**Who it is for and why**
- Renters and first-time buyers with small flats and hard floors, who want dust and hair kept down between proper cleans.
- We are a brand selling online. Most returns come from transit damage, set-up trouble and hair-bound wheels.

**Product**
- A low, round robot vacuum cleaner that sweeps, sucks and dry-wipes.
- It works out of the box, without an app, and finds its own way off walls and furniture.

**Targets**
- Passes under furniture with a 70 mm gap.
- Body passes between chair legs 260 mm apart; soft parts may stand out further.
- Mass under 700 g, battery included.
- Cleans a strip at least 200 mm wide in one pass.
- Travels at 0.15 to 0.3 m/s.
- Suction of 0.002 bar (200 Pa), for dust, fluff and hair.
- Draws 3.9 W in use and runs 1.1 hours on a charge.
- Holds at least 120 ml of dirt.
- The owner empties it and changes brushes, filter and cloth without tools.

**Environment and standards**
- Dry indoor floors, with fine dust and long hair.
- Charges from any 5 V USB adapter, with a lead that we pack. It must not drive off while charging.
- Household appliance safety to IEC 60335-2-2; battery transport to UN 38.3.
- Survives a 0.8 m drop in its carton.

**Price and volume**
- Sells at 29 euros, so it may cost us 9 euros ex works, packed.
- 200,000 a year.

**The maker**
- A plastics moulder with a hand assembly line.
- No mould may have more than four side actions.
- Assembly is with bench presses and screwdrivers, so fiddly work must be done on small units at the bench, not inside the body.

The designer's answer:

**What nine euros leaves**

The price decides the layout before any size does. The usual robot has a motor for each drive wheel, one or two for brushes, one for the fan, and a sprung bumper with switches. That is four or five motors, and a controller that must know where the wall is. I allow myself two motors. One makes suction. The other must drive, sweep and get the robot away from walls without being told.

So I put the driven wheels on a turret that swivels freely under the front. The motor stays on the chassis and drives a vertical spindle down through the swivel axis; a bevel pair turns the axle. No wire crosses the swivel, so it can turn endlessly. Both wheels are fast on the axle, 16.3 mm to each side of the spindle. While the robot runs freely, their grip holds the turret straight. When a wall stops it, one tyre skids and the spindle's torque swings the turret round until the way is free. The spindle turns at 93 rpm, and with one wheel rolling the turret takes 14 × 1.58 / (14 × 1.58 + 16.3) = 0.58 of that, or 54 rpm.

A pull F loads one tyre with F/2 + F × 14 × 1.58 / 32.6 = 1.18 F. If each front tyre carries a quarter of 5 N and grips at 0.85, it lets go at a pull of about 0.9 N. I take running drag as 6% of the weight: 0.41 N at the 700 g limit. The course should hold with a factor of two, but this depends on the floor and must be tested.

**One motor for wheels and brushes**

A 130-size motor runs at about 10,000 rpm under load. A single-start worm on a 36-tooth wheel, a 14:42 spur pair and a 19:12 bevel pair give 68.2 to 1. On 28 mm tyres that is 147 rpm and 0.21 m/s.

The spindle gear also drives a lay shaft. Two equal gears on top of the gearbox give the opposite senses for the two side brushes, and round belts carry the drive out to them. Gears all the way would need a long train on each side and would strip when a brush jams; a belt slips.

At the spindle, drag needs 0.41 × 14 × 1.58 = 9 mN m. The brushes, at an assumed 3 mN m each, need 2 × 3 × 1.5 = 9 more. The motor's rated 0.7 mN m gives 0.7 × 108 × 0.43 = 33 mN m after gear losses, so there is room.

A stall is harsher: 3.7 × 68.2 × 0.4 = 101 mN m on the axle. That is 25 N on an axle-bevel tooth at its mean radius of 4 mm, and about 40 N/mm² in its root. This is close for nylon that has taken up moisture, and a full cell at 4.2 V makes it 45. The controller cuts the motor after a second above 1 A, but that doesn't lower the peak, so before release it must also cap the current, or the tooth must be widened.

Each brush sweeps a 45 mm radius from an axis 68 mm off the centreline. The strip is about 226 mm wide, and the bristles reach inside the ends of the 55 mm intake. Seen from above, they clear the circle of the swivelling wheels by about 1 mm as drawn, so their trim must be held closer than that.

**Stacking air and dirt inside 60 mm**

A dirt drawer at the rear would put bin and fan side by side and shrink both. I lay the bin over the fan and lift it out through the top. From the floor up: fan guard at 35.6 mm, filter cloth at 47, bin lid at 54.2, top panel at 57.5 and bezel at 60.

The bin is deep only ahead of the fan, and holds about 160 ml. Air lifts a silicone flap over the inlet, leaves its dirt, rises through the cloth and goes down a chimney into the fan. The flap is clamped on its front edge, so it throws dirt backwards into the bin. The bin sits in a pocket of the shell, which keeps spills off the gears. Two foam rings seal it, and its own two latches squeeze them.

The 60 mm impeller has a tip speed of 30 m/s at 9,500 rpm. Density times speed squared is 1,070 Pa, of which I expect a fifth to a quarter. At an estimated 1 L/s, the 360 mm² at the slot's lower edge gives 2.8 m/s. That moves fluff and hair, but not rice or coarse grit. A powered roller would lift more, but it winds up hair and needs another drive.

**Cell and charging**

One 18650 cell of 1.2 Ah holds 1.2 × 3.7 = 4.4 Wh, which at 3.9 W lasts 1.14 h. It is bought with its protection circuit and thermistor inside the wrapping. The charging socket has a break contact that holds both motors off while a plug is in, whatever the controller does. Four wire bundles, three of them held in clips on the chassis, end in keyed plugs of three kinds, so a motor, the charger and the cell cannot be swapped for one another. The two motors' plugs are alike, so the line must check that pair.

**Making 200,000**

At this volume moulds pay for nearly everything. Shell, chassis and lid are ABS with 1.6 mm walls. Three 230 mm discs and the side wall come to about 0.16 m², so 3 mm walls would add some 235 g and break the mass limit. Draft is mostly 1° on walls and 0.6° on bosses. Side actions go only where a barb or its window, a belt groove, the vents or the worm's bore need one; the bin uses all four. Two slanted slots cut the rim.

The gearbox, turret and wheel hubs are acetal, so greased 2 mm steel shafts run directly in them and I buy no bearings. Acetal gears mesh with nylon ones, except the equal pair on top. Spindle, lay shafts and axle are headed from wire with a collar; that or a blind bore gives each part pressed on them a stop. Cloth, foam and silicone are die-cut; the top disc is blanked aluminium.

**Building and opening it**

The gearbox is filled, greased and closed at the bench, then screwed down as a unit. The turret follows from below, with crown bevel, axle and cap. Rear wheels snap in on their pins. Then come fan, intake, boards, cell, brush shafts and belts, and the shell goes on with six screws from below. Of 30 screws, 22 are the same 2.3 × 8.

The owner lifts the lid at a nail gap, pinches the bin out, opens it by a thumb tab to free the filter, pulls the brushes off their posts and peels the cloth off hook pads. The cell is reached by the six case screws.

**Check against the brief**

- Height under 70 mm: met, 60 mm.
- Body under 260 mm: met, 230 mm. Bristles reach about 20 mm past the rim.
- Mass under 700 g: estimated at 500 to 565 g; to be weighed.
- Strip of 200 mm: about 226 mm is swept; how much of that dirt reaches the intake is to be tested.
- Speed: 0.21 m/s by calculation; to be tested.
- Suction of 200 Pa: to be tested.
- 3.9 W and 1.1 h: 1.14 h on the cell's nominal capacity, under 4% to spare, and the controller stops at 3.1 V; to be tested, and if short, the cell needs more capacity.
- 120 ml: about 160 ml up to the cloth; how much fills before dirt blocks the flap is to be tested.
- Emptying and changing parts without tools: met.
- Out of the box, without an app: met, as brushes and cloth come fitted and one button starts it.
- Dry-wiping: the cloth just touches the floor; its pick-up and drag are to be tested.
- Fine dust: what the cloth lets through to the fan is to be tested.
- Finding its way off walls: to be tested.
- Four side actions at most: met.
- Fiddly work at the bench: partly missed, as the crown bevel, brush pulleys, belts and wiring go on in the body. Before release, either the buyer allows these steps on the open chassis, or the drive gets a carrier of its own, which costs another mould, has yet to be fitted round the main board, and still leaves the wiring for the buyer to allow.
- Hair: the axle cap and closed gearbox shield the gears, but hair can still wind on the wheels; to be tested, and if they bind, they need guards, which the model lacks.
- USB charging: met only with our lead. The socket lies 2.1 mm behind the wall and takes 8.5 mm of plug, so the plug needs an 11 mm barrel.
- No driving while charging: met by the break contact.
- IEC 60335-2-2 and UN 38.3: to be tested.
- Carton drop: to be tested. At 100 g the 38 g cell pushes with 37 N on its buttressed stop. The lid, at some 40 g, would pull its snap legs out, and the bin pushes on it too, so a pad in the carton, not yet drawn, must press on it behind the bezel, which stands 2.5 mm higher.
- Nine euros: not costed; that must be done before release. Two motors, no navigation sensors, moulded bearings and one common screw serve it.

One gap I can't accept: there is no drop sensor, so as it stands it is not for floors with open stairs, where it could fall on someone. Before release it needs sensors that stop the drive at an edge, whichever way the turret is driving; they add to the cost, eat into the 1.14 h on a charge, and have to be tested for both. Their number, places and wiring are still to be worked out: a sensor must see the edge before a wheel gets there, with room left to stop. The model does not yet have these sensors or a separate carrier for the drive.

Trade-offs I accept: its path is random. The cloth only skims the floor, because more than about 0.5 N of drag on it would turn the robot off its course.

design.py (build123d, millimetres) builds the pieces and their assembly, and ends with product, the parts list, where each made piece names the folder of its shop programs. Its other words: bodies: what moves as one, the first standing still; joins: how the copies of a body hold; joints: a tree, each at 0 in the pose drawn; after: joints that move first; holds_by: the pair that keeps a setting, or hand, or load; stops: copies that meet at the end of a range; couples: gears, screws, belts and cables; rolls: how it runs on the floor; cables: drawn only; order: each copy with the way it comes from, and how far; show: about six seconds of the product at work; comes_out: pulls right out; along: threaded on before the wire is fixed; limbs: a latch, tab or flap that bends as part of its piece; yearly: how many are made in a year; spec: the ratings, loads, sizes and flows of such a product; drives: what moves each axis. Part 1 of 3:

FILE: design.py
"""Slim round sweeping robot: one motor for travel, steering and side brushes, one for suction."""

import math

from build123d import *


# Moulding
DRAFT, FINE_DRAFT = 1, 0.6
WALL, PART_WALL = 1.6, 1.4  # large mouldings; small ones
PRESS, PLAY, LEAD_IN = 0.06, 0.2, 0.3  # on a diameter: pressed, running; chamfer at a bore
SHAFT_D, COLLAR_D, COLLAR_L = 2, 3.6, 1  # steel shafts and pins; a headed collar
BOSS_D, PILOT_D, CLEAR_D = 4.8, 1.8, 2.6  # for thread-forming screws 2.3
SPIGOT = 0.6  # a boss enters the part that it carries

# Shell: x is forward, y to the left
BODY_R, UNDER_Z, RIM_Z, RIM_R = 115, 8, 59, 107.3
DECK_Z, PANEL_Z, PANEL_R = 54, 57.5, 101.7
FLOOR_Z, DECK_UNDER = UNDER_Z + WALL, DECK_Z - WALL
SLOT_X, SLOT_W, SLOT_R, SLOT_LEAN = 10, 12.6, 105.5, 22
SLOT_BLEND, RIM_BLEND = 0.7, 1.4
NOTCH_ANGLE, NOTCH_W, NOTCH_H = -101, 5.5, 8
VENT_N, VENT_PITCH, VENT_W, VENT_H, VENT_Z = 6, 4.5, 3, 14, 18  # exhaust in the rear wall
SEAM_X, SEAM_W, BEZEL_GAP, LID_FLAT_X = 44, 0.8, 0.5, -100.3
BEZEL_R, BEZEL_Z, DISC_D, DISC_T, KEY_W, KEY_L = 25.5, 60, 42.5, 0.5, 2, 1
BUTTON_AT, BUTTON_D, DISH_D, DISH_DEEP, DISH_SAG = (57, 38), 17.4, 13, 1, 0.5
BUTTON_FLANGE_D, BUTTON_FLANGE_Z, BUTTON_TRAVEL = 19.8, 54.5, 2.5
BARB, BARB_TIP = 0.7, 3.5  # of all snap arms: the hook's depth, and the length of its nose
LEG_X, LEG_Y, LEG_W, LEG_TIP_W, LEG_T, CATCH_Z, LEG_RAMP, LEG_BEND = -55, 77, 12, 6, 1.3, 42, 45, 4  # the lid's snap legs
RELIEF_L, RELIEF_W, RELIEF_H = 6, 22, 1  # in the lid's skirt, behind the bezel
PEG_D, STAKE_D, STAKE_H = 2.4, 4.4, 0.9  # heat stakes
PANEL_PEGS = [(50, 82), (50, -82), (90, 27), (90, -27)]
BEZEL_PEGS = [(0, 14), (0, -14)]
TOWER_R, TOWER_ANGLES, TOWER_Z = 105, (25, 72, 150, -150, -72, -25), 40  # case screws

# Chassis and wheels
CHASSIS_R, CHASSIS_RIM_Z = 112.5, 16
WHEEL_R, TYRE_W, HUB_R, HUB_W, TREADS, RIB_H, RIB_W = 14, 8, 11.2, 9.6, 24, 0.5, 1.4
REAR_X, REAR_Y, REAR_PIN_L, DOME_GAP, DOME_WALL = -62, 65, 24, 1.2, 1.3
KEEPER_Y, KEEPER_W, KEEPER_T, KEEPER_Z, KEEPER_BARB = 9.6, 3, 1.1, 22, 0.4  # a spring finger at each end of a rear wheel's pin
TURRET_X, WELL_R, WELL_Z = 78, 26.3, 29.6
TURRET_L, TURRET_W, TURRET_H, NECK_D, THRUST_R, TURRET_SCREW_X, CAP_T = 35, 22.6, 11.6, 7, 8, 11.5, 2
DRIVE_Y = TURRET_W / 2 + PLAY + HUB_W / 2

# Gear train, 68 to 1 from motor to axle; worm, teeth, bores and thrust faces get lithium grease NLGI 2
MODULE, BACKLASH, SHIFT = 0.5, 0.07, 0.2
WORM_D, WHEEL_TEETH, PINION_TEETH, SPINDLE_TEETH, PULLEY_TEETH = 5, 36, 14, 42, 26
BEVEL_MODULE, CROWN_TEETH, BEVEL_TEETH, BEVEL_FACE = 0.8, 19, 12, 3
WHEEL_RATIO = WHEEL_TEETH * SPINDLE_TEETH / PINION_TEETH * BEVEL_TEETH / CROWN_TEETH
CLOSER = PLAY / 2  # the spur gears' bores stand closer by this, as the load pushes their shafts apart
SPUR_CENTRES = MODULE * (PINION_TEETH + SPINDLE_TEETH) / 2 - CLOSER
LAY_Y = (MODULE * PULLEY_TEETH - CLOSER) / 2
LAY_X = math.sqrt(SPUR_CENTRES**2 - LAY_Y**2)
WORM_X = -SPUR_CENTRES - (MODULE * WHEEL_TEETH + WORM_D) / 2
WORM_LEAD, WORM_FROM, WORM_TO, WORM_THREAD_FROM = math.pi * MODULE, -11.4, 4.5, -6
GEAR_W, GEAR_RING, GEAR_HUB_D, PINION_TOP, PINION_HUB_L = 3, 0.5, 4.8, 4.2, 6
BORE_FLOOR, FLOAT, THRUST_GAP = 1, 0.3, 0.05  # end of a blind bore, on which its shaft stops; the spindle's end float; behind a bevel gear
CASE_DEEP, COVER_DEEP, GEAR_ROOM = 7.6, 3.4, (-30.5, 17.5, 11.9)  # from the split; rear, front, half width
SPLIT_Z = WELL_Z + WALL + PART_WALL + CASE_DEEP
BEARING_D, BEARING_H, BEARING_FOOT_Z, GEAR_PIN_L = 4.4, 1.6, WELL_Z + 0.1, 16  # the bearings' bosses; three reach down into the well's roof
GEAR_PIN_ROOM = 0.8  # over the gear pin's end, in the cover's blind bore
SHAFT_Z, COVER_Z = BEARING_FOOT_Z + 0.8, SPLIT_Z + COVER_DEEP + PART_WALL
GEAR_Z = SPLIT_Z - CASE_DEEP + BEARING_H + PLAY
SPINDLE_GEAR_Z, GEAR_HUB_Z = GEAR_Z + PLAY, SPLIT_Z + COVER_DEEP - FLOAT
WORM_WHEEL_Z = SPLIT_Z - GEAR_Z - GEAR_W / 2
LAY_COLLAR_Z = GEAR_Z + PINION_HUB_L
CROWN_FACE_Z, CROWN_BACK_Z, CROWN_HUB_Z = 3.9, 7.4, TURRET_H - PART_WALL - THRUST_GAP  # from the apex
BEVEL_FACE_Z, BEVEL_BACK_Z, BEVEL_HUB_Z = 5.3, 9, TURRET_W / 2 - PART_WALL - 2 * THRUST_GAP
SPINDLE_Z = WHEEL_R + CROWN_FACE_Z + BORE_FLOOR
AXLE_END, AXLE_BODY_D, AXLE_BODY_Y, AXLE_COLLAR_D = DRIVE_Y + HUB_W / 2 - BORE_FLOOR, 3, BEVEL_HUB_Z - FLOAT, 4.4
PIN_AT, LAY_AT = (-SPUR_CENTRES, 0), [(LAY_X, LAY_Y), (LAY_X, -LAY_Y)]
GEARBOX_SCREWS, COVER_SCREWS = [(-16, 17.2), (22.6, 0), (-10, -23)], [(-25, 17.2), (6, -17.2)]  # to the chassis; cover to case
GEARBOX_PEGS = [(-10.5, 15.6), (21.2, 5.5)]
MOTOR_D, MOTOR_FLATS, MOTOR_L, MOTOR_BOSS_D, MOTOR_SHAFT_L, MOTOR_REAR_BOSS = 20.1, 15.1, 25, 6.1, 9, (10, 2.3)  # size 130
MOTOR_Y = -GEAR_ROOM[2] - PART_WALL
TERMINAL = 0.33  # a motor's tabs stand this share of its diameter from the axis

# Side brushes
BRUSH_X, BRUSH_Y, BRUSH_WELL_R, BRUSH_WELL_Z, BRUSH_TOWER_Z = 60, 68, 19, 16, 46.5
BELT_D, BELT_Z, SMALL_PULLEY_D, LARGE_PULLEY_D, PULLEY_W = 1.5, 49.2, 10, 20, 3.6
SMALL_FLANGE_D = 11.4  # inside the gear's roots, so that the mate's teeth and a belt pass it
GEAR_PULLEY_Z = COVER_Z + PLAY - BELT_Z
BRUSH_SHAFT_D, BRUSH_TIP_D, BRUSH_TIP_FLAT, POST_D, POST_FLATS, POST_SPLIT, POST_BARB = 4, 3.4, 1.1, 4.8, 3.2, 2.2, 0.45
BRUSH_HUB_R, BRUSH_HUB_Z, BRUSH_HUB_PARTING, BRUSH_SEAT_Z, BRUSH_TOP_Z = 15, 3.8, 4.6, 6.4, 14.2
TUFT_D, TUFT_L, TUFT_ROOT_R, TUFT_ROOT_Z, TUFT_STEP, TUFT_SPREAD, TUFT_DIP = 2, 35.4, 10, 6.5, 3.2, 4, 13
TUFT_ROOT_L, BRISTLE_D, BRISTLE_RING_R, BRISTLE_FAN = 5.5, 0.52, 0.68, 5  # the fan: degrees for each millimetre off the middle
DRILL_POINT = TUFT_D / 2 / math.tan(math.radians(59))
BRUSH_ANGLE = math.degrees(math.atan2(BRUSH_Y, BRUSH_X))
BELT_CENTRES = math.hypot(TURRET_X + LAY_X - BRUSH_X, BRUSH_Y - LAY_Y)

# Fan
FAN_X, IMPELLER_R, BLADES, BACKPLATE_Z = -50, 30, 14, 17
SCROLL_R, SCROLL_STEP, SCROLL_FROM, SCROLL_ARC, SCROLL_OFF, DUCT_W, SCROLL_Z = 33.3, 2.7, 175, 100, 1.2, 26.5, 26
EYE_R, EYE_SEAT_Z, GUARD_Z = 21.3, 30, 35.6
FAN_SCREWS = [(-31, 40.5), (-29.5, -35.5), (-82, -22.5), (-88, 33.5)]
FAN_MOTOR_D, FAN_MOTOR_L, FAN_MOTOR_Z, FAN_SHAFT_L, FAN_MOTOR_SCREW_R = 24.4, 12.3, 25.1, 8, 8.5  # size 300
HOLDER_SCREW_R, WIRE_ANGLE, FAN_THREAD_L = 17.6, 45, 3
HOLDER_Z, FAN_EAR_Z = FAN_MOTOR_Z + PART_WALL, SCROLL_Z + SPIGOT + PART_WALL

# Intake and bin
INTAKE_X, INTAKE_L, INTAKE_W, MOUTH_LOW_Z, MOUTH_Z, MOUTH_FLANGE, MOUTH_SCREW_Y = 3.5, 55, 7, 3, 14.4, 3.2, 34
LIP_X, LIP_L, LIP_T, STRIP_X, STRIP_PITCH, STRIP_T = -2.2, 70, 1, -7.2, 26, 1.5
STRIP_W, STRIP_Z = 7, FLOOR_Z + LIP_T - 0.15
BIN_REAR, BIN_FRONT, BIN_Y, BIN_STEP_X, BIN_CORNERS, BIN_WALL, BIN_LEDGE = -79.5, 16.5, 66.5, -8.5, (25, 7), 1.2, 1.5
BIN_LOW_Z, BIN_MID_Z, RISER_Z, FILTER_Z, BIN_TOP_Z = 16.4, 32, 34, 47, 53
BIN_BARB, BIN_BARB_W, BIN_CATCH_Z, TAB_W, TAB_L = 0.45, 7, 51.8, 14, 2.5
POCKET_GAP, POCKET_WALL, FINGER_X, FINGER_W, FINGER_Y, FINGER_R = 0.4, 1.2, -30, 24, 88, 8  # the shell's pocket for the bin, with a bay for a finger at each side
LATCH_Y, LATCH_W, LATCH_T, LATCH_RAMP, LATCH_BEND, LATCH_LIP = 69.7, 10, 1.6, 35, 2.2, 2  # the bin's latches, by which it is gripped
LATCH_ROOT_Z, LATCH_Z = BIN_TOP_Z - PART_WALL, BIN_MID_Z - POCKET_WALL
CHIMNEY_R, CLOTH_T, CLOTH_SQUEEZE, GRID_T, GRID_COLLAR, GRID_FINS = 23.2, 0.5, 0.15, 1.5, 3, 8
GRID_Z = FILTER_Z + CLOTH_T - CLOTH_SQUEEZE
FLAP_T, FLAP_L, FLAP_HOLE_D, FLAP_OPEN = 0.2, INTAKE_L + 3, 3, 70
FLAP_BAR_W, FLAP_BAR_T, FLAP_PEG_X, FLAP_PEG_PITCH, FLAP_PEG_L = 4.4, 1.2, 8.9, 20, 4
FLAP_HINGE_X, FLAP_BAR_Z = FLAP_PEG_X - FLAP_BAR_W / 2 - 0.1, RISER_Z + FLAP_T
GASKET_T, GASKET_W = 3, 4  # soft polyurethane foam, drawn free; the bin squeezes both by 1, which takes 3 kPa, or 3 N in all
MOP_X, MOP_L, MOP_W, MOP_T, PAD_L, PAD_W, PAD_T, PAD_Y = -37, 106, 52, 5, 48, 12, 3, 44

# Cell, boards and wires
CELL_D, CELL_L, SADDLE_X = 18.6, 68, (-27, 15)  # size 18650, wrapped with its protection board
CELL_AT = (-3, 80, LATCH_Z - CELL_D / 2)
BOARD_T, BOARD_AT, BOARD_L, BOARD_W, BOARD_CORNER = 1.6, (42, 43, 22), 42, 34, 1.5
BOARD_SCREWS, BOARD_RESTS = [(17, -13.2), (-16.5, 13)], [(14, 2.5), (-11.5, -14.5), (-3, 9)]
# Connectors: pins, pitch, length, width, height, height with the plug, hole. Motors, charger and cell each have a size of their own.
MOTOR_PLUG, CHARGE_PLUG = (2, 2, 5.9, 4.5, 6, 7.6, 0.75), (3, 2, 7.9, 4.5, 6, 7.6, 0.75)  # JST PH
CELL_PLUG = (3, 2.5, 9.9, 5.75, 7, 9.8, 0.95)  # JST XH
HEADER_X = -15.5
HEADERS = {"drive": (MOTOR_PLUG, (HEADER_X, -11.8), 90), "charge": (CHARGE_PLUG, (HEADER_X, -3.6), 90), "fan": (MOTOR_PLUG, (HEADER_X, 4.6), 90), "cell": (CELL_PLUG, (-5, 12.9), 0)}
SWITCH_W, SWITCH_H, SWITCH_OUT, SWITCH_STEM, SWITCH_PINS, SWITCH_HOLE_D = 7, 7.2, 12, 3, (2.54, 5), 0.9
SWITCH_AT = (BUTTON_AT[0] - BOARD_AT[0], BUTTON_AT[1] - BOARD_AT[1])
PORT_R, PORT_Z, PORT_L, PORT_W = 102, 16.8, 24, 19  # socket board: its -y points out through the notch
PORT_SCREWS, PORT_HEADER = [(-8.2, -3.5), (8.2, -3.5)], (CHARGE_PLUG, (0, 5.5), 180)
SOCKET_FRONT, SOCKET_AXIS, SOCKET_SLOT, SOCKET_TABS = 10.8, 3.6, (2, 0.8), [(0, 0, 0), (0, -5, 0), (3.3, -2.5, 90)]  # barrel socket 3.5 x 1.35
CLIP_GAP, CLIP_T = 2, 1.3  # two fins pinch the wires
WIRE_D, WIRE_Z, WIRE_CLIPS = 1.2, 12.2, [(-2, -78, 0), (23, -45, 90), (23, 0, 90), (31, 0, 90), (2, 44.5, 0)]

SIDES = (1, -1)
BELOW, ABOVE = (Align.CENTER, Align.CENTER, Align.MAX), (Align.CENTER, Align.CENTER, Align.MIN)
BOARD_TOP = BOARD_AT[2] + BOARD_T
PORT_PLACE = Rot(0, 0, NOTCH_ANGLE + 90) * Pos(0, -PORT_R, PORT_Z)


def polar(r, angle, centre=(0, 0)):
    return centre[0] + r * math.cos(math.radians(angle)), centre[1] + r * math.sin(math.radians(angle))


def lean(height, angle=DRAFT):
    """How far a drafted wall leans over its height."""
    return abs(height) * math.tan(math.radians(angle))


def shifted(points, by):
    return [(x + by[0], y + by[1]) for x, y in points]


def port_points(points):
    return [tuple((PORT_PLACE * Pos(x, y)).position)[:2] for x, y in points]


TOWERS = [polar(TOWER_R, a) for a in TOWER_ANGLES]
STRIP_SCREWS = [(STRIP_X, k * STRIP_PITCH) for k in (-1, 0, 1)]
MOUTH_SCREWS = [(INTAKE_X, s * MOUTH_SCREW_Y) for s in SIDES]
FLAP_PEGS = [(FLAP_PEG_X, k * FLAP_PEG_PITCH) for k in (-1, 0, 1)]


# Features that many pieces have


def turn(profile, at=(0, 0), mode=Mode.ADD):
    """Revolves (radius, z) points about the upright through at."""
    with BuildSketch(Plane(origin=(*at, 0), x_dir=(1, 0, 0), z_dir=(0, -1, 0))) as section:
        Polygon(*profile, align=None)
    return revolve(section.sketch, Axis((*at, 0), (0, 0, 1)), mode=mode)


def prism(outline, wide_z, narrow_z, draft=DRAFT, mode=Mode.ADD):
    """Extrudes an outline from wide_z to narrow_z, up or down, narrowing by the draft."""
    way = Vector(0, 0, narrow_z - wide_z)
    solids = [Solid.extrude(Pos(0, 0, wide_z) * face, way) for face in outline.faces()]
    if draft:
        neutral = Plane((0, 0, wide_z), z_dir=way)
        solids = [solid.draft(solid.faces() - solid.faces().filter_by(Axis.Z), neutral, draft) for solid in solids]
    return add(solids, mode=mode)


def slab(at, length, width, radius=0, angle=0):
    """A rectangle, with round corners if it has a radius."""
    with BuildSketch() as outline:
        with Locations(Location(at, angle)):
            RectangleRounded(length, width, radius) if radius else Rectangle(length, width)
    return outline.sketch


def post(at, d, root_z, tip_z, mode=Mode.ADD, draft=FINE_DRAFT):
    """A drafted round post, d across at its tip."""
    turn([(0, root_z), (d / 2 + lean(tip_z - root_z, draft), root_z), (d / 2, tip_z), (0, tip_z)], at, mode)


def bore(at, d, mouth_z, end_z, lead=LEAD_IN):
    """A plain hole with a lead-in at its mouth."""
    way = math.copysign(1, end_z - mouth_z)
    mouth = [(d / 2 + lead, mouth_z), (d / 2, mouth_z + way * lead)] if lead else [(d / 2, mouth_z)]
    turn([(0, mouth_z), *mouth, (d / 2, end_z), (0, end_z)], at, Mode.SUBTRACT)


def screw_boss(at, root_z, tip_z, hole_z):
    post(at, BOSS_D, root_z, tip_z)
    bore(at, PILOT_D, tip_z, hole_z)


def stake(at, d, root_z, head_z, staked):
    """A peg with its melted head, or as moulded, with the same volume."""
    way = math.copysign(1, head_z - root_z)
    r, tip = STAKE_D / 2, STAKE_D / 2 - 0.7
    long = STAKE_H * (r * r + r * tip + tip * tip) / 3 / (d / 2) ** 2
    end = [(d / 2, head_z), (r, head_z), (tip, head_z + way * STAKE_H), (0, head_z + way * STAKE_H)]
    plain = [(d / 2 - lean(long - 0.2, FINE_DRAFT), head_z + way * (long - 0.2)), (d / 2 - LEAD_IN, head_z + way * (long + 0.1)), (0, head_z + way * (long + 0.1))]
    turn([(0, root_z), (d / 2 + lean(head_z - root_z, FINE_DRAFT), root_z), *(end if staked else plain)], at)


def snap_arm(x, edge_y, root_z, catch_z, thick, widths, ramp):
    """A hanging arm whose barb catches outward under an edge. widths: at its root and its tip; ramp: the slope of the holding face."""
    face, tip, crest_z = edge_y - 0.1, catch_z - BARB_TIP, catch_z - BARB * math.tan(math.radians(ramp))
    with BuildPart() as arm:
        with BuildSketch(Plane.YZ.offset(x)):
            Polygon((face - thick, root_z), (face - thick + lean(root_z - tip, FINE_DRAFT), tip), (face - 0.4, tip), (edge_y + BARB, crest_z - 0.5), (edge_y + BARB, crest_z),
                    (face, catch_z + 0.1 * math.tan(math.radians(ramp))), (face, root_z), align=None)
        extrude(amount=widths[0], both=True)
        with BuildSketch(Plane.XZ.offset(-edge_y)):
            Polygon((x - widths[0] / 2, root_z), (x - widths[1] / 2, tip), (x + widths[1] / 2, tip), (x + widths[0] / 2, root_z), align=None)
        extrude(amount=2 * thick, both=True, mode=Mode.INTERSECT)
    return arm.part


# Shell and top


def wall_radius(z):
    return BODY_R - lean(z - UNDER_Z)


def side_slots(grow=0.0):
    """The two slanted slots in the side wall; grown, the room that their walls take inside."""
    top, low = RIM_Z + 1, UNDER_Z - 1
    with BuildPart() as slots:
        for s in SIDES:
            mouth = (SLOT_X, s * (BODY_R - 1.5))
            prism(slab(mouth, SLOT_W + 2 * grow, 40, angle=s * SLOT_LEAN), top, low, FINE_DRAFT)
        turn([(0, low - 1), (SLOT_R - grow + lean(top - low), low - 1), (SLOT_R - grow, top + 1), (0, top + 1)], mode=Mode.SUBTRACT)
    return slots.part


def charging_notch():
    with BuildPart() as notch:
        prism(slab(polar(BODY_R - 1, NOTCH_ANGLE), 5, NOTCH_W + lean(NOTCH_H), angle=NOTCH_ANGLE), UNDER_Z, UNDER_Z + NOTCH_H)
    return notch.part


def bin_outline(inset=0.0, rear=None):
    """The bin's rim; with rear, only its deep front part."""
    with BuildSketch() as outline:
        with Locations((BIN_FRONT - inset, 0)):
            Rectangle(BIN_FRONT - inset - (BIN_REAR + inset if rear is None else rear), 2 * (BIN_Y - inset), align=(Align.MAX, Align.CENTER))
        if rear is None:
            fillet(outline.vertices().group_by(Axis.X)[0], BIN_CORNERS[0] - inset)
        fillet(outline.vertices().group_by(Axis.X)[-1], BIN_CORNERS[1] - inset)
    return outline.sketch


def pocket_outline(grow=0.0):
    with BuildSketch() as outline:
        add(bin_outline(-POCKET_GAP - grow))
        add(slab((FINGER_X, 0), FINGER_W + 2 * grow, 2 * (FINGER_Y + grow), FINGER_R + grow))
    return outline.sketch


def bin_pocket(grow, top_z):
    """The room for the bin, two fingers and the thumb tab of its lid; grown, the outside of the pocket"""
    gap = POCKET_GAP + grow
    with BuildPart() as pocket:
        prism(pocket_outline(grow), top_z, BIN_MID_Z - grow)
        prism(bin_outline(BIN_LEDGE + lean(FILTER_Z - BIN_MID_Z) - gap, BIN_STEP_X - gap), BIN_MID_Z - grow, BIN_LOW_Z - grow)
        prism(slab((BIN_REAR, 0), 2 * (TAB_L + 1 + grow), TAB_W + 2 * (1 + grow), 1 + grow), top_z, BIN_TOP_Z - gap)
    return pocket.part


def make_shell():
    outside, inside, blend_z = bin_pocket(POCKET_WALL, DECK_UNDER), bin_pocket(0, DECK_Z), RIM_Z - RIM_BLEND
    with BuildPart() as room:
        turn([(0, UNDER_Z), (BODY_R - WALL + LEAD_IN, UNDER_Z), (wall_radius(UNDER_Z + 1) - WALL, UNDER_Z + 1), (wall_radius(RIM_Z - WALL) - WALL, RIM_Z - WALL),
              (RIM_R + WALL + 0.1, RIM_Z - WALL), (RIM_R + WALL - 0.2, DECK_UNDER), (0, DECK_UNDER)])
        fillet(room.faces().sort_by(Axis.Z)[-1].edges(), WALL / 2)
        add(side_slots(WALL), mode=Mode.SUBTRACT)
    with BuildPart() as shell:
        with BuildSketch(Plane.XZ):
            with BuildLine():
                outer = Bezier((wall_radius(blend_z), blend_z), (wall_radius(RIM_Z), RIM_Z), (wall_radius(RIM_Z) - RIM_BLEND, RIM_Z))
                inner = Bezier((RIM_R + RIM_BLEND, RIM_Z), (RIM_R, RIM_Z), (RIM_R - lean(RIM_BLEND, 2), blend_z))
                Line(outer @ 1, inner @ 0)
                Polyline(inner @ 1, (RIM_R - lean(RIM_Z - DECK_Z, 2), DECK_Z), (0, DECK_Z), (0, UNDER_Z), (BODY_R, UNDER_Z), outer @ 0)
            make_face()
        revolve(axis=Axis.Z)
        add(side_slots(), mode=Mode.SUBTRACT)
        fillet([edge for edge in shell.edges() if edge.bounding_box().size.Z > blend_z - UNDER_Z - 1 and abs(edge.center().Y) > RIM_R], SLOT_BLEND)  # the blend runs on over the rim's ends
        add(room.part, mode=Mode.SUBTRACT)
        add(charging_notch(), mode=Mode.SUBTRACT)
        with BuildSketch(Plane.YZ.offset(-BODY_R - 1)):  # exhaust
            with Locations((0, VENT_Z)), GridLocations(VENT_PITCH, 0, VENT_N, 1):
                SlotOverall(VENT_H, VENT_W, rotation=90)
        extrude(amount=5, mode=Mode.SUBTRACT)
        bore(BUTTON_AT, BUTTON_FLANGE_D + 1, DECK_Z, DECK_UNDER, 0)
        add(outside)
        prism(slab((CELL_AT[0] + SADDLE_X[1], CELL_AT[1] + CELL_D / 2 - 7), 1.6, 12), DECK_UNDER, LATCH_Z, FINE_DRAFT)  # with the finger bay's floor it holds the cell down
        add(inside, mode=Mode.SUBTRACT)
        # the pocket's floor is open only for the gaskets, the mouth's screws and the latches
        bore((FAN_X, 0), 2 * (CHIMNEY_R + GASKET_W + POCKET_GAP), BIN_MID_Z, LATCH_Z, 0)
        with BuildSketch(Plane.XY.offset(BIN_LOW_Z)):
            add(intake_outline(MOUTH_FLANGE + POCKET_GAP))
            with Locations((INTAKE_X, 0)):
                SlotCenterToCenter(2 * MOUTH_SCREW_Y, 5.2, rotation=90)
        extrude(amount=-POCKET_WALL, mode=Mode.SUBTRACT)
        for s in SIDES:
            prism(slab((FINGER_X, s * (LATCH_Y - 1.3)), LATCH_W + 1.4, 2.6 + 2 * lean(POCKET_WALL, 15)), BIN_MID_Z, LATCH_Z, 15, Mode.SUBTRACT)
            # sleeve under whose edge the lid's leg catches
            at, wide = (LEG_X, s * (LEG_Y - 1.3)), 2.6 + 2 * lean(DECK_Z - CATCH_Z, 3)
            prism(slab(at, LEG_W + 4.4, wide + 2.4, 1), DECK_UNDER, CATCH_Z, 2)
            prism(slab(at, LEG_W + 1.6, wide), DECK_Z, CATCH_Z, 3, Mode.SUBTRACT)
        for at in PANEL_PEGS + shifted(BEZEL_PEGS, (SEAM_X, 0)):
            bore(at, PEG_D + PLAY, DECK_Z, DECK_UNDER)
        for at in TOWERS:  # bosses for screws 2.6
            post(at, 5.4, DECK_UNDER, TOWER_Z)
            bore(at, 2.05, TOWER_Z, DECK_UNDER)
    return shell.part


def panel_outline(side, inset):
    """The top panel ahead of the seam (side 1) or behind it (-1)."""
    with BuildSketch() as outline:
        Circle(PANEL_R - inset)
        with Locations((SEAM_X + side * (SEAM_W / 2 + inset - BODY_R), 0)):
            Rectangle(2 * BODY_R, 2 * BODY_R, mode=Mode.SUBTRACT)
        with Locations((SEAM_X, 0)):
            Circle(BEZEL_R + BEZEL_GAP + inset, mode=Mode.SUBTRACT)
        with Locations((LID_FLAT_X + inset, 0)):
            Rectangle(10, BODY_R, align=(Align.MAX, Align.CENTER), mode=Mode.SUBTRACT)
    return outline.sketch


def panel(side):
    with BuildPart() as plate:
        prism(panel_outline(side, 0), DECK_Z, PANEL_Z)
        chamfer(plate.faces().sort_by(Axis.Z)[-1].edges(), 0.25)
        prism(panel_outline(side, 1.5), DECK_Z, PANEL_Z - WALL, 0, Mode.SUBTRACT)
    return plate.part


def nail_gap():
    with BuildPart() as gap:
        prism(slab((LID_FLAT_X, 0), 5, 22), DECK_Z, DECK_Z + 1.3, 0)
    return gap.part


def bin_relief():
    """Room in the lid's skirt for the front edge of the bin's lid, which stands above the deck"""
    with BuildPart() as relief:
        prism(slab((SEAM_X - BEZEL_R, 0), RELIEF_L, RELIEF_W), DECK_Z, DECK_Z + RELIEF_H, 5)
    return relief.part


def make_lid():
    """Lifted at the nail gap, it swings up about the seam; its legs taper, so that they leave their sleeves at any tilt."""
    under, plate, gaps = PANEL_Z - WALL, panel(-1), [nail_gap(), bin_relief()]
    leg = snap_arm(LEG_X, LEG_Y, DECK_Z, CATCH_Z, LEG_T, (LEG_W, LEG_TIP_W), LEG_RAMP)
    with BuildPart() as lid:
        add(plate)
        add(gaps, mode=Mode.SUBTRACT)
        for s in SIDES:
            prism(slab((LEG_X, s * (LEG_Y + (BARB - 0.1 - LEG_T) / 2)), LEG_W, LEG_T + BARB + 0.1), under, DECK_Z, 0)  # the root covers the barb, so that the core draws
        add([leg, leg.mirror(Plane.XZ)])
        for rib in [slab((FINGER_X, s * 36), 100, 1) for s in SIDES] + [slab((x, 0), 1, 140) for x in (-45, 0)]:  # they stiffen it, and clear the bin
            prism(rib, under, BIN_TOP_Z + BIN_WALL + FLOAT, 0)
    return lid.part


def make_front_panel(staked=True):
    plate = panel(1)
    with BuildPart() as front:
        add(plate)
        bore(BUTTON_AT, BUTTON_D + 0.8, PANEL_Z, PANEL_Z - WALL)
        for at in PANEL_PEGS:
            stake(at, PEG_D, PANEL_Z - WALL, DECK_UNDER, staked)
    return front.part


def disc_outline(grow=0.0):
    with BuildSketch() as outline:
        Circle(DISC_D / 2 + grow)
        with Locations((-DISC_D / 2, 0)):
            RectangleRounded(2 * (KEY_L + grow), KEY_W + 2 * grow, 0.5)
    return outline.sketch


def make_bezel(staked=True):
    under = BEZEL_Z - DISC_T - PART_WALL
    with BuildPart() as bezel:
        turn([(BEZEL_R - 1.6, DECK_Z), (BEZEL_R, DECK_Z), (BEZEL_R - 0.1, PANEL_Z + 0.4), (BEZEL_R - 1.5, BEZEL_Z), (0, BEZEL_Z), (0, under), (BEZEL_R - 2.6, under), (BEZEL_R - 1.7, under - 1)])
        fillet(bezel.edges().filter_by(GeomType.CIRCLE).group_by(Axis.Z)[-1], 1)
        prism(disc_outline(0.2), BEZEL_Z, BEZEL_Z - DISC_T, 0, Mode.SUBTRACT)
        for at in BEZEL_PEGS:
            stake(at, PEG_D, under, DECK_UNDER, staked)
    return bezel.part


def make_disc():
    with BuildPart() as disc:
        extrude(disc_outline(), DISC_T)
    return disc.part


def make_button():
    r, flange_z, foot_z = BUTTON_D / 2, PANEL_Z - WALL, BOARD_TOP + SWITCH_H + BUTTON_TRAVEL
    under, seat_z, dish_r = PANEL_Z - DISH_DEEP - 1.2, BOARD_TOP + SWITCH_OUT, ((DISH_D / 2) ** 2 + DISH_SAG**2) / 2 / DISH_SAG
    with BuildPart() as button:
        turn([(0, PANEL_Z), (r - 0.5, PANEL_Z), (r, PANEL_Z - 0.5), (r, flange_z), (BUTTON_FLANGE_D / 2, flange_z), (BUTTON_FLANGE_D / 2, BUTTON_FLANGE_Z), (r - 1.4, BUTTON_FLANGE_Z), (r - 1.5, under), (0, under)])
        with BuildSketch(Plane.XZ):
            with Locations((0, PANEL_Z - DISH_DEEP + dish_r)):
                Circle(dish_r)
            with Locations((0, PANEL_Z)):
                Rectangle(DISH_D / 2, 4, align=(Align.MIN, Align.CENTER), mode=Mode.INTERSECT)
        revolve(axis=Axis.Z, mode=Mode.SUBTRACT)
        prism(slab((DISH_D / 4 - 0.2, 0), DISH_D / 2 - 0.8, 1), under, PANEL_Z - 0.3, 0)  # ridge for the fingertip
        post((0, 0), 6.6, under, foot_z)  # stem; its square socket grips the switch
        prism(slab((0, 0), SWITCH_STEM - 0.04, SWITCH_STEM - 0.04), foot_z, seat_z, 0, Mode.SUBTRACT)
        prism(slab((0, 0), SWITCH_STEM + 0.5, SWITCH_STEM + 0.5), foot_z, foot_z + LEAD_IN, 45, Mode.SUBTRACT)
        post((0, 0), 2.2, seat_z, under, Mode.SUBTRACT)
    return button.part


# Chassis


def scroll_outline(grow=0.0):
    """Three tangent arcs that widen round the impeller, and the duct to the rear wall."""
    centre, radius, angle = (FAN_X + SCROLL_OFF, -SCROLL_OFF), SCROLL_R + grow, SCROLL_FROM
    with BuildSketch() as outline:
        with BuildLine():
            start = polar(radius, angle, centre)
            for k in range(3):
                if k:
                    centre, radius = polar(-SCROLL_STEP, angle, centre), radius + SCROLL_STEP
                CenterArc(centre, radius, angle, SCROLL_ARC)
                angle += SCROLL_ARC
            Line(polar(radius, angle, centre), start)
        make_face()
        with Locations(Location(polar(radius, angle, centre), angle + 90)):
            Rectangle(60, DUCT_W + 2 * grow, align=(Align.MIN, Align.MIN))
        if not grow:
            fillet(outline.vertices().sort_by_distance((*start, 0))[0], 1)  # tongue
    return outline.sketch


def wheel_dome(grow, low_z):
    r, half = WHEEL_R + DOME_GAP + grow, HUB_W / 2 + 0.4 + grow
    with BuildPart() as dome:
        with BuildSketch(Plane.XZ):
            with BuildLine():
                arch = CenterArc((0, WHEEL_R), r, 2, 176)
                spread = r + lean(WHEEL_R - low_z, 2)
                Polyline(arch @ 1, (-spread, low_z), (spread, low_z), arch @ 0)
            make_face()
        extrude(amount=2 * half, both=True)
        prism(slab((0, 0), 3 * r, 2 * half), low_z, WHEEL_R + r + 1, FINE_DRAFT, Mode.INTERSECT)
    return dome.part


KEEPER_PLACES = [(REAR_X, side * REAR_Y + end * KEEPER_Y) for side in SIDES for end in SIDES]
KEEPER_X, KEEPER_CREST_Z = SHAFT_D / 2 + 0.1, WHEEL_R - 0.9  # the finger's face; the top of its barb's crest


def pin_slot():
    """The seat of a rear wheel's pin, open below, and at each end the room round its keeper."""
    r, near, far = SHAFT_D / 2, KEEPER_Y - KEEPER_W / 2 - 1.3, REAR_PIN_L / 2 + 0.5
    with BuildPart() as slot:
        with BuildSketch(Plane.XZ):
            Polygon((-r - 0.5, UNDER_Z), (r + 0.5, UNDER_Z), (r + 0.05, WHEEL_R - 2), (r, WHEEL_R), (-r, WHEEL_R), (-r - 0.05, WHEEL_R - 2), align=None)
            with Locations((0, WHEEL_R)):
                Circle(r)
        extrude(amount=near + 0.5, both=True)
        for s in SIDES:
            prism(slab((1.1, s * (near + far) / 2), 5.4, far - near), UNDER_Z, KEEPER_Z, FINE_DRAFT)
    return slot.part


def keeper():
    """A finger that hangs from the roof of its room and snaps under the pin."""
    x, crest, tip_z = KEEPER_X, SHAFT_D / 2 - KEEPER_BARB, WHEEL_R - 3
    with BuildPart() as finger:
        with BuildSketch(Plane.XZ):
            Polygon((x + 0.1, KEEPER_Z), (x, KEEPER_CREST_Z + 0.3), (crest, KEEPER_CREST_Z), (crest, KEEPER_CREST_Z - 0.4), (x + 0.2, tip_z), (x + KEEPER_T, tip_z), (x + KEEPER_T + 0.12, KEEPER_Z), align=None)
        extrude(amount=KEEPER_W / 2, both=True)
    return finger.part


def keeper_window():
    """The way, through the roof, of the steel that forms the top of a keeper's barb."""
    x, top = KEEPER_X, KEEPER_Z + DOME_WALL
    with BuildPart() as window:
        with BuildSketch(Plane.XZ):
            Polygon((x + 0.1, top), (x + 0.1, KEEPER_Z), (x, KEEPER_CREST_Z + 0.3), (SHAFT_D / 2 - KEEPER_BARB, KEEPER_CREST_Z), (0, KEEPER_CREST_Z), (-0.4, top), align=None)
        extrude(amount=KEEPER_W / 2, both=True)
    return window.part


def saddle():
    """A rib in which the cell lies."""
    with BuildPart() as rib:
        prism(slab((0, 0), 1.4, CELL_D + 4), FLOOR_Z, CELL_AT[2] - 1, FINE_DRAFT)
        with Locations((0, 0, CELL_AT[2])):
            Cylinder(CELL_D / 2, 4, rotation=(0, 90, 0), mode=Mode.SUBTRACT)
    return rib.part


def make_chassis():
    low, well_top = UNDER_Z + 0.5, WELL_Z + WALL
    dome, pocket, slot, bulges = wheel_dome(DOME_WALL, low), wheel_dome(0, UNDER_Z), pin_slot(), side_slots(WALL + 0.3)
    finger, window, cradle = keeper(), keeper_window(), saddle()
    with BuildPart() as scroll:
        prism(scroll_outline(PART_WALL + 0.2), FLOOR_Z, SCROLL_Z, FINE_DRAFT)
        turn([(0, UNDER_Z), (CHASSIS_R, UNDER_Z), (CHASSIS_R - lean(20), UNDER_Z + 20), (0, UNDER_Z + 20)], mode=Mode.INTERSECT)
    with BuildPart() as chassis:
        rim = CHASSIS_R - lean(CHASSIS_RIM_Z - UNDER_Z)
        turn([(0, UNDER_Z), (CHASSIS_R, UNDER_Z), (rim + lean(0.6), CHASSIS_RIM_Z - 0.6), (rim - 0.4, CHASSIS_RIM_Z), (rim - 1.3, CHASSIS_RIM_Z), (rim - 1.45, FLOOR_Z), (0, FLOOR_Z)])
        add(bulges, mode=Mode.SUBTRACT)
        for angle, wide in (NOTCH_ANGLE, 9), (BRUSH_ANGLE, 22), (-BRUSH_ANGLE, 22):  # the rim stops at the socket and at the brush recesses
            prism(slab(polar(CHASSIS_R, angle), 8, wide, angle=angle), CHASSIS_RIM_Z, FLOOR_Z, mode=Mode.SUBTRACT)

        # fan scroll, with a slot for the motor's wires and a pilot for its holder
        add(scroll.part)
        for at in FAN_SCREWS:
            screw_boss(at, FLOOR_Z, SCROLL_Z + SPIGOT, SCROLL_Z - 7)
            post(at, 2.2, UNDER_Z, SCROLL_Z - 7 - PART_WALL, Mode.SUBTRACT)  # cored from below
        prism(scroll_outline(), SCROLL_Z, FLOOR_Z, FINE_DRAFT, Mode.SUBTRACT)
        ring = FAN_MOTOR_D / 2 + 0.3
        turn([(ring - 1.2, FLOOR_Z), (ring, FLOOR_Z), (ring, FLOOR_Z + 0.9), (ring - LEAD_IN, FLOOR_Z + 1.2), (ring - 1.2, FLOOR_Z + 1.2)], (FAN_X, 0))
        prism(slab(polar(26, WIRE_ANGLE, (FAN_X, 0)), 34, 5, angle=WIRE_ANGLE), SCROLL_Z, FLOOR_Z, mode=Mode.SUBTRACT)
        for s in SIDES:
            bore((FAN_X, s * HOLDER_SCREW_R), CLEAR_D, UNDER_Z, FLOOR_Z, 0)

        # turret well with the neck's bearing, and the gearbox's bosses
        at, neck, bush_z = (TURRET_X, 0), (NECK_D + PLAY) / 2, WHEEL_R + TURRET_H + 0.4
        turn([(0, low), (WELL_R + WALL + 0.4, low), (WELL_R + WALL, well_top - 1.5), (WELL_R + WALL - 1.5, well_top), (0, well_top)], at)
        turn([(0, UNDER_Z), (WELL_R + 0.9, UNDER_Z), (WELL_R + 0.4, UNDER_Z + 0.5), (WELL_R, WELL_Z - 0.6), (WELL_R - 0.6, WELL_Z), (neck + 1.7, WELL_Z), (neck + 1.6, bush_z),
              (neck + 0.4, bush_z), (neck + 0.06, bush_z + 0.4), (neck, well_top), (0, well_top)], at, Mode.SUBTRACT)
        for screw in shifted(GEARBOX_SCREWS, at):
            screw_boss(screw, well_top, SPLIT_Z - PART_WALL, well_top)
        for foot in shifted([PIN_AT, *LAY_AT], at):
            bore(foot, BEARING_D + 2 * PLAY, well_top, WELL_Z)

        for s in SIDES:
            # brush recess and tower
            at, r, top = (BRUSH_X, s * BRUSH_Y), BRUSH_WELL_R, BRUSH_WELL_Z + WALL
            turn([(0, low), (r + WALL, low), (r + WALL - 0.2, top - 1), (r + WALL - 1.2, top), (4.6, top), (3.8, top + 0.8), (3.35, BRUSH_TOWER_Z), (0, BRUSH_TOWER_Z)], at)
            turn([(0, UNDER_Z), (r + 0.4, UNDER_Z), (r, UNDER_Z + 0.4), (r - 0.2, BRUSH_WELL_Z), (BRUSH_SHAFT_D / 2 + 0.45, BRUSH_WELL_Z), (BRUSH_SHAFT_D / 2 + 0.12, BRUSH_WELL_Z + LEAD_IN),
                  (BRUSH_TIP_D / 2 + 0.12, BRUSH_TOWER_Z), (0, BRUSH_TOWER_Z)], at, Mode.SUBTRACT)
            # rear wheel's dome and pin slots
            place = Pos(REAR_X, s * REAR_Y)
            add(place * dome)
            prism(slab((REAR_X + 1.1, s * REAR_Y), 5.4 + 2 * DOME_WALL, REAR_PIN_L + 1 + 2 * DOME_WALL, 1), low, KEEPER_Z + DOME_WALL, FINE_DRAFT)
            add([place * pocket, place * slot], mode=Mode.SUBTRACT)
        with Locations(*KEEPER_PLACES):
            add(finger)
            add(window, mode=Mode.SUBTRACT)

        # the cell's saddles, and a buttressed stop at each of its ends
        with Locations(*[(CELL_AT[0] + x, CELL_AT[1]) for x in SADDLE_X]):
            add(cradle)
        for s in SIDES:
            x = CELL_AT[0] + s * (CELL_L / 2 + 0.9)
            prism(slab((x, CELL_AT[1]), 1.4, 12), FLOOR_Z, CELL_AT[2], FINE_DRAFT)
            prism(slab((x + s * 2.5, CELL_AT[1]), 5, 1.2), FLOOR_Z, CELL_AT[2] - 2, FINE_DRAFT)

        # intake, slit for the lip, and the bosses of mouth and clamp strip
        prism(slab((INTAKE_X, 0), INTAKE_W + 2 * PART_WALL + 0.4, INTAKE_L + 2 * PART_WALL + 0.4, 3), FLOOR_Z, UNDER_Z, 0, Mode.SUBTRACT)
        prism(slab((LIP_X, 0), LIP_T + 0.6, LIP_L + 0.6), FLOOR_Z, UNDER_Z, 0, Mode.SUBTRACT)
        for at in STRIP_SCREWS:
            post(at, BOSS_D, UNDER_Z, 2.5)
            bore(at, PILOT_D, FLOOR_Z, 3.5)
        for at in MOUTH_SCREWS:
            post(at, BOSS_D, UNDER_Z, 4.6)
            screw_boss(at, FLOOR_Z, MOUTH_Z - PART_WALL, 5.6)

        # boards, wire clips, and the towers of the case screws
        for at in shifted(BOARD_SCREWS, BOARD_AT):
            screw_boss(at, FLOOR_Z, BOARD_AT[2], FLOOR_Z + 1)
        for at in shifted(BOARD_RESTS, BOARD_AT):
            post(at, 3, FLOOR_Z, BOARD_AT[2])
        for at in port_points(PORT_SCREWS):
            screw_boss(at, FLOOR_Z, PORT_Z, FLOOR_Z - 0.3)
        for x, y, angle in WIRE_CLIPS:
            for s in SIDES:
                prism(slab(polar(s * (CLIP_GAP + CLIP_T) / 2, angle + 90, (x, y)), 4, CLIP_T, angle=angle), FLOOR_Z, WIRE_Z + 2.5)
        for at in TOWERS:
            post(at, 8.6, low, TOWER_Z + 1)
            turn([(0, UNDER_Z), (3.1, UNDER_Z), (2.75, TOWER_Z - WALL), (1.45, TOWER_Z - WALL), (1.45, TOWER_Z), (2.8, TOWER_Z), (3.1, TOWER_Z + 1), (0, TOWER_Z + 1)], at, Mode.SUBTRACT)
    return chassis.part


# Gearbox, with its origin on the spindle, in the split between case and cover


def motor_bay(grow, side):
    """Half of the cradle for the 130 motor's can and flats."""
    long = MOTOR_L + 0.3
    with BuildPart() as bay:
        prism(slab((WORM_X, MOTOR_Y - long / 2), 2 * MOTOR_D, long + 2 * grow), 0, side * (CASE_DEEP + grow), FINE_DRAFT)
        with Locations((WORM_X, MOTOR_Y - long / 2)):
            Cylinder(MOTOR_D / 2 + 0.1 + grow, 2 * long, rotation=(90, 0, 0), mode=Mode.INTERSECT)
    return bay.part


def terminal_window(side):
    with BuildPart() as window:
        prism(slab((WORM_X, MOTOR_Y - MOTOR_L - 1), 16, 4), 0, side * (MOTOR_REAR_BOSS[0] / 2 + PLAY), 3)
    return window.part


def gearbox_half(side, deep):
    rear, front, half = GEAR_ROOM
    middle = ((rear + front) / 2, 0)
    outside, cradle, window = motor_bay(PART_WALL, side), motor_bay(0, side), terminal_window(side)
    with BuildPart() as box:
        prism(slab(middle, front - rear + 2 * PART_WALL, 2 * (half + PART_WALL), 3 + PART_WALL), 0, side * (deep + PART_WALL))
        add(outside)
        with BuildSketch():  # ears
            for (x, y), root in zip(GEARBOX_SCREWS + COVER_SCREWS, (-90, 180, 180, -90, 90)):
                SlotCenterPoint(polar(2, root, (x, y)), (x, y), 6.6)
            for screw, peg, root in zip(GEARBOX_SCREWS, GEARBOX_PEGS, (-90, 180)):
                SlotCenterPoint(polar(1.5, root, peg), peg, 5)
                SlotCenterPoint(((screw[0] + peg[0]) / 2, (screw[1] + peg[1]) / 2), peg, 5)
        extrude(amount=side * PART_WALL)
        prism(slab(middle, front - rear, 2 * half, 3), 0, side * deep, mode=Mode.SUBTRACT)
        add([cradle, window], mode=Mode.SUBTRACT)
        prism(slab((WORM_X, MOTOR_Y - MOTOR_L / 2), 9, 15, 1.5), side * (CASE_DEEP + PART_WALL), 0, mode=Mode.SUBTRACT)  # lets the motor's heat out
        with Locations((WORM_X, MOTOR_Y + 1)):
            Cylinder(MOTOR_BOSS_D / 2 + 0.05, 4, rotation=(90, 0, 0), mode=Mode.SUBTRACT)
        for at in GEARBOX_SCREWS:
            bore(at, CLEAR_D, 0, side * PART_WALL, 0)
    return box.part


def make_gearbox_case():
    """The gear pin and the lay shafts stand in blind bores, so that it can be filled and closed on the bench."""
    half, floor, under = gearbox_half(-1, CASE_DEEP), -CASE_DEEP, -CASE_DEEP - PART_WALL
    seat = SPINDLE_GEAR_Z - COLLAR_L - FLOAT - SPLIT_Z
    with BuildPart() as case:
        add(half)
        r, pilot = NECK_D / 2 + 0.05, under - 0.8  # pilot in the well's roof
        turn([(0, under), (r, under), (r, pilot + LEAD_IN), (r - LEAD_IN, pilot), (0, pilot)])
        post((0, 0), BEARING_D, floor, seat)
        bore((0, 0), SHAFT_D + PLAY, seat, pilot)
        for at, fit in (PIN_AT, -PRESS), *[(at, PLAY) for at in LAY_AT]:
            post(at, BEARING_D, floor, floor + BEARING_H)
            post(at, BEARING_D, under, BEARING_FOOT_Z - SPLIT_Z)
            bore(at, SHAFT_D + fit, floor + BEARING_H, SHAFT_Z - SPLIT_Z)
        for at in GEARBOX_PEGS:
            turn([(0, 0), (1, 0), (1, 1.3), (0.7, 1.6), (0, 1.6)], at)
        for at in COVER_SCREWS:
            post(at, BOSS_D, -PART_WALL, floor)
            bore(at, PILOT_D, 0, floor)
    return case.part

def make_gearbox_cover():
    half, top, collar = gearbox_half(1, COVER_DEEP), COVER_Z - SPLIT_Z, LAY_COLLAR_Z + COLLAR_L + PLAY - SPLIT_Z
    pin_end = SHAFT_Z + GEAR_PIN_L + GEAR_PIN_ROOM - SPLIT_Z
    with BuildPart() as cover:
        add(half)
        post((0, 0), BEARING_D, top, top + BEARING_H + LEAD_IN)
        bore((0, 0), SHAFT_D + PLAY, COVER_DEEP, top + BEARING_H + LEAD_IN)
        post(PIN_AT, BEARING_D, top, pin_end + BORE_FLOOR)
        bore(PIN_AT, SHAFT_D + PLAY / 2, COVER_DEEP, pin_end)  # blind, so that the gear pin stays in its seat
        for at in LAY_AT:
            post(at, BEARING_D, COVER_DEEP, collar)
            bore(at, SHAFT_D + PLAY, collar, top)
        for at in GEARBOX_PEGS:
            bore(at, 2.1, 0, PART_WALL)
        for at in COVER_SCREWS:
            bore(at, CLEAR_D, 0, PART_WALL, 0)
    return cover.part


def half_tooth(r, teeth, module, shift=0.0):
    """Half the angle of an involute tooth at radius r, in degrees."""
    pressure, pitch_r = math.radians(20), module * teeth / 2
    here = math.acos(min(1, pitch_r * math.cos(pressure) / r))
    thick = module * (math.pi / 2 + 2 * shift * math.tan(pressure)) - BACKLASH
    return math.degrees(thick / 2 / pitch_r + math.tan(pressure) - pressure - math.tan(here) + here)


def spur_outline(teeth, shift=0.0, phase=0.0):
    pitch_r = MODULE * teeth / 2
    root, tip = pitch_r + MODULE * (shift - 1.25) - CLOSER, pitch_r + MODULE * (shift + 1)
    foot = max(root, pitch_r * math.cos(math.radians(20)))
    flank = [(r, half_tooth(r, teeth, MODULE, shift)) for r in (foot, (foot + tip) / 2, tip)]
    wide, pitch = flank[0][1], 360 / teeth
    with BuildLine() as tooth:
        for s in SIDES:
            ThreePointArc(*[polar(r, s * half) for r, half in flank])
            if foot > root:
                Line(polar(root, s * wide), polar(foot, s * wide))
        Line(polar(tip, -flank[2][1]), polar(tip, flank[2][1]))
        Line(polar(root, wide), polar(root, pitch - wide))
    return Face(Wire([edge.rotate(Axis.Z, phase + k * pitch) for k in range(teeth) for edge in tooth.edges()]))


def shaft_bore(low, high, fit=-PRESS, d=SHAFT_D):
    """A bore for a shaft, with a lead-in at both ends."""
    r = (d + fit) / 2
    turn([(0, low), (r + LEAD_IN, low), (r, low + LEAD_IN), (r, high - LEAD_IN), (r + LEAD_IN, high), (0, high)], mode=Mode.SUBTRACT)


def core_out(inner, outer, face_z, floor_z):
    turn([(inner, face_z), (outer, face_z), (outer - 0.1, floor_z), (inner + 0.1, floor_z)], mode=Mode.SUBTRACT)


def make_spindle_gear():
    with BuildPart() as gear:
        prism(spur_outline(SPINDLE_TEETH, -SHIFT), GEAR_RING, GEAR_RING + GEAR_W, 0)
        post((0, 0), GEAR_HUB_D - 0.2, 0, GEAR_HUB_Z - SPINDLE_GEAR_Z)
        core_out(GEAR_HUB_D / 2 + 0.1, MODULE * SPINDLE_TEETH / 2 - 2, GEAR_RING + GEAR_W, GEAR_RING + GEAR_W / 2)
        shaft_bore(0, GEAR_HUB_Z - SPINDLE_GEAR_Z)
    return gear.part


def make_worm_gear():
    with BuildPart() as gear:
        prism(spur_outline(PINION_TEETH, SHIFT, 180 / PINION_TEETH), GEAR_RING, WORM_WHEEL_Z, 0)
        prism(spur_outline(WHEEL_TEETH), WORM_WHEEL_Z, WORM_WHEEL_Z + GEAR_W, 0)
        post((0, 0), GEAR_HUB_D - 0.2, 0, GEAR_HUB_Z - GEAR_Z)
        core_out(GEAR_HUB_D / 2 + 0.1, MODULE * WHEEL_TEETH / 2 - 2, WORM_WHEEL_Z + GEAR_W, WORM_WHEEL_Z + GEAR_W / 2)
        shaft_bore(0, GEAR_HUB_Z - GEAR_Z, PLAY)  # runs on the fixed pin
    return gear.part


def make_lay_pinion():
    with BuildPart() as pinion:
        prism(spur_outline(PINION_TEETH, SHIFT), GEAR_RING, PINION_TOP, 0)
        post((0, 0), GEAR_HUB_D - 0.2, 0, PINION_HUB_L)
        shaft_bore(0, PINION_HUB_L)
    return pinion.part


def make_worm():
    """Single start, right-handed; z = 0 is where it meets the wheel."""
    r, slope = WORM_D / 2, math.tan(math.radians(20))
    root, out = r - 1.25 * MODULE, r + MODULE + 0.1
    gap = lambda at: WORM_LEAD / 4 + BACKLASH + (at - r) * slope
    with BuildPart() as groove:
        with BuildLine() as path:
            Helix(WORM_LEAD, WORM_LEAD, r)
        with BuildSketch(Plane.XZ):
            Polygon((root, -gap(root)), (out, -gap(out)), (out, gap(out)), (root, gap(root)), align=None)
        sweep(path=path.wire(), is_frenet=True)
    with BuildPart() as worm:
        turn([(0, WORM_THREAD_FROM), (r + MODULE, WORM_THREAD_FROM), (r + MODULE, WORM_TO), (0, WORM_TO)])
        for k in range(-5, 4):
            add(Pos(0, 0, k * WORM_LEAD) * groove.part, mode=Mode.SUBTRACT)
        turn([(0, WORM_FROM), (r - 0.1, WORM_FROM), (r - 0.1, WORM_THREAD_FROM - 1.2), (r + MODULE + 0.1, WORM_THREAD_FROM - 1), (r + MODULE + 0.1, WORM_THREAD_FROM), (0, WORM_THREAD_FROM)])
        bore((0, 0), SHAFT_D - PRESS, WORM_FROM, MOTOR_Y + MOTOR_SHAFT_L)  # the motor's shaft stops on the step
        bore((0, 0), 1.2, WORM_TO, WORM_FROM, 0)
    return worm.part


def bevel_gear(teeth, mate, shift, face_z, back_z, hub_z):
    """Straight bevel gear with its apex at the origin and a gap on +x."""
    m, cone = BEVEL_MODULE, math.atan2(teeth, mate)
    pitch = Vector(m * teeth / 2, 0, m * mate / 2)
    up, inner = Vector(math.cos(cone), 0, -math.sin(cone)), 1 - BEVEL_FACE / pitch.length
    tip, root = pitch + up * (1 + shift) * m, pitch - up * (1.25 - shift) * m
    spur_teeth, spur_r = teeth / math.cos(cone), pitch.X / math.cos(cone)  # the spur gear on the back cone
    flank = [polar(r, 180 / spur_teeth - half_tooth(r, spur_teeth, m, shift), (-spur_r, 0)) for r in (spur_r + (k + shift) * m for k in (-0.75, 0.2, 1.2))]
    foot = ((shift - 1.25) * m, flank[0][1] - 0.08 * m)
    with BuildSketch(Plane(origin=pitch, x_dir=up, z_dir=pitch)) as section:
        with BuildLine():
            for s in SIDES:
                ThreePointArc(*[(u, s * v) for u, v in flank])
                Line((foot[0], s * foot[1]), (flank[0][0], s * flank[0][1]))
            for u, v in foot, flank[2]:
                Line((u, v), (u, -v))
        make_face()
    with BuildPart() as gap:
        loft([section.sketch.face().scale(f, about=(0, 0, 0)) for f in (inner - 0.15, 1.4)], ruled=True)
    with BuildPart() as gear:
        turn([(0, face_z), (root.X * inner - 0.1, face_z), (tip.X * inner, tip.Z * inner), (tip.X, tip.Z), (tip.X, back_z), (GEAR_HUB_D / 2 + 0.3, back_z), (GEAR_HUB_D / 2 + 0.2, hub_z), (0, hub_z)])
        with PolarLocations(0, teeth):
            add(gap.part, mode=Mode.SUBTRACT)
    return gear.part


def make_crown_bevel():
    """Its bore is blind, so that it stops on the spindle's end."""
    teeth = bevel_gear(CROWN_TEETH, BEVEL_TEETH, -SHIFT, CROWN_FACE_Z, CROWN_BACK_Z, CROWN_HUB_Z)
    with BuildPart() as crown:
        add(teeth)
        core_out(GEAR_HUB_D / 2 + 0.3, BEVEL_MODULE * CROWN_TEETH / 2 - 1.8, CROWN_BACK_Z, CROWN_BACK_Z - PART_WALL)
        bore((0, 0), SHAFT_D - PRESS, CROWN_HUB_Z, CROWN_FACE_Z + BORE_FLOOR)
    return crown.part


def make_axle_bevel():
    """It passes clear over the wheel's knurl, and stops on the axle's collar."""
    teeth = bevel_gear(BEVEL_TEETH, CROWN_TEETH, SHIFT, BEVEL_FACE_Z, BEVEL_BACK_Z, BEVEL_HUB_Z)
    with BuildPart() as bevel:
        add(teeth)
        shaft_bore(BEVEL_FACE_Z, BEVEL_HUB_Z, d=AXLE_BODY_D)
    return bevel.part


def shaft_profile(length, collar_z, collar_d=COLLAR_D, body=None):
    """A 2 mm shaft with chamfered ends and a headed collar from collar_z up; body: (diameter, from, to) if its middle is thicker."""
    r, head, c = SHAFT_D / 2, collar_d / 2, 0.2
    mid = body[0] / 2 if body else r
    low, high = ([(r, body[1]), (mid - c, body[1]), (mid, body[1] + c)], [(mid, body[2] - c), (mid - c, body[2]), (r, body[2])]) if body else ([], [])
    collar = [(mid, collar_z), (head - c, collar_z), (head, collar_z + c), (head, collar_z + COLLAR_L - c), (head - c, collar_z + COLLAR_L), (mid, collar_z + COLLAR_L)]
    return [(0, 0), (r - LEAD_IN, 0), (r, LEAD_IN), *low, *collar, *high, (r, length - LEAD_IN), (r - LEAD_IN, length), (0, length)]


SPINDLE_PROFILE = shaft_profile(COVER_Z + BEARING_H + LEAD_IN - SPINDLE_Z, SPINDLE_GEAR_Z - COLLAR_L - SPINDLE_Z)
AXLE_PROFILE = shaft_profile(2 * AXLE_END, AXLE_END + BEVEL_FACE_Z - COLLAR_L, AXLE_COLLAR_D, (AXLE_BODY_D, AXLE_END - AXLE_BODY_Y, AXLE_END + AXLE_BODY_Y))
LAY_PROFILE = shaft_profile(BELT_Z + PULLEY_W / 2 - BORE_FLOOR - SHAFT_Z, LAY_COLLAR_Z - SHAFT_Z)


def shaft(profile):
    with BuildPart() as wire:
        turn(profile)
    return wire.part


def make_spindle():
    return shaft(SPINDLE_PROFILE)


def make_axle():
    return shaft(AXLE_PROFILE)


def make_lay_shaft():
    return shaft(LAY_PROFILE)


# Turret and wheels, with their origin on the axle


def axle_way():
    with BuildPart() as way:
        Cylinder((SHAFT_D + PLAY) / 2, TURRET_W + 2, rotation=(90, 0, 0))
    return way.part


def make_turret():
    roof, way = TURRET_H - PART_WALL, axle_way()
    ring_z, neck_z = WELL_Z - WHEEL_R, WELL_Z - WHEEL_R + 0.5
    with BuildPart() as turret:
        prism(slab((0, 0), TURRET_L, TURRET_W, 4), 0, TURRET_H)
        prism(slab((0, 0), TURRET_L - 2 * PART_WALL, TURRET_W - 2 * PART_WALL, 4 - PART_WALL), 0, roof, mode=Mode.SUBTRACT)
        turn([(THRUST_R - 0.7, TURRET_H), (THRUST_R + 0.7, TURRET_H), (THRUST_R + 0.6, ring_z), (THRUST_R - 0.6, ring_z)])  # thrust ring: it carries the front's weight
        turn([(0, TURRET_H), (NECK_D / 2 + 0.04, TURRET_H), (NECK_D / 2, neck_z - LEAD_IN), (NECK_D / 2 - LEAD_IN, neck_z), (0, neck_z)])
        shaft_bore(roof, neck_z, PLAY)
        add(way, mode=Mode.SUBTRACT)
        for s in SIDES:
            screw_boss((s * TURRET_SCREW_X, 0), roof, -SPIGOT, roof - 0.5)
    return turret.part
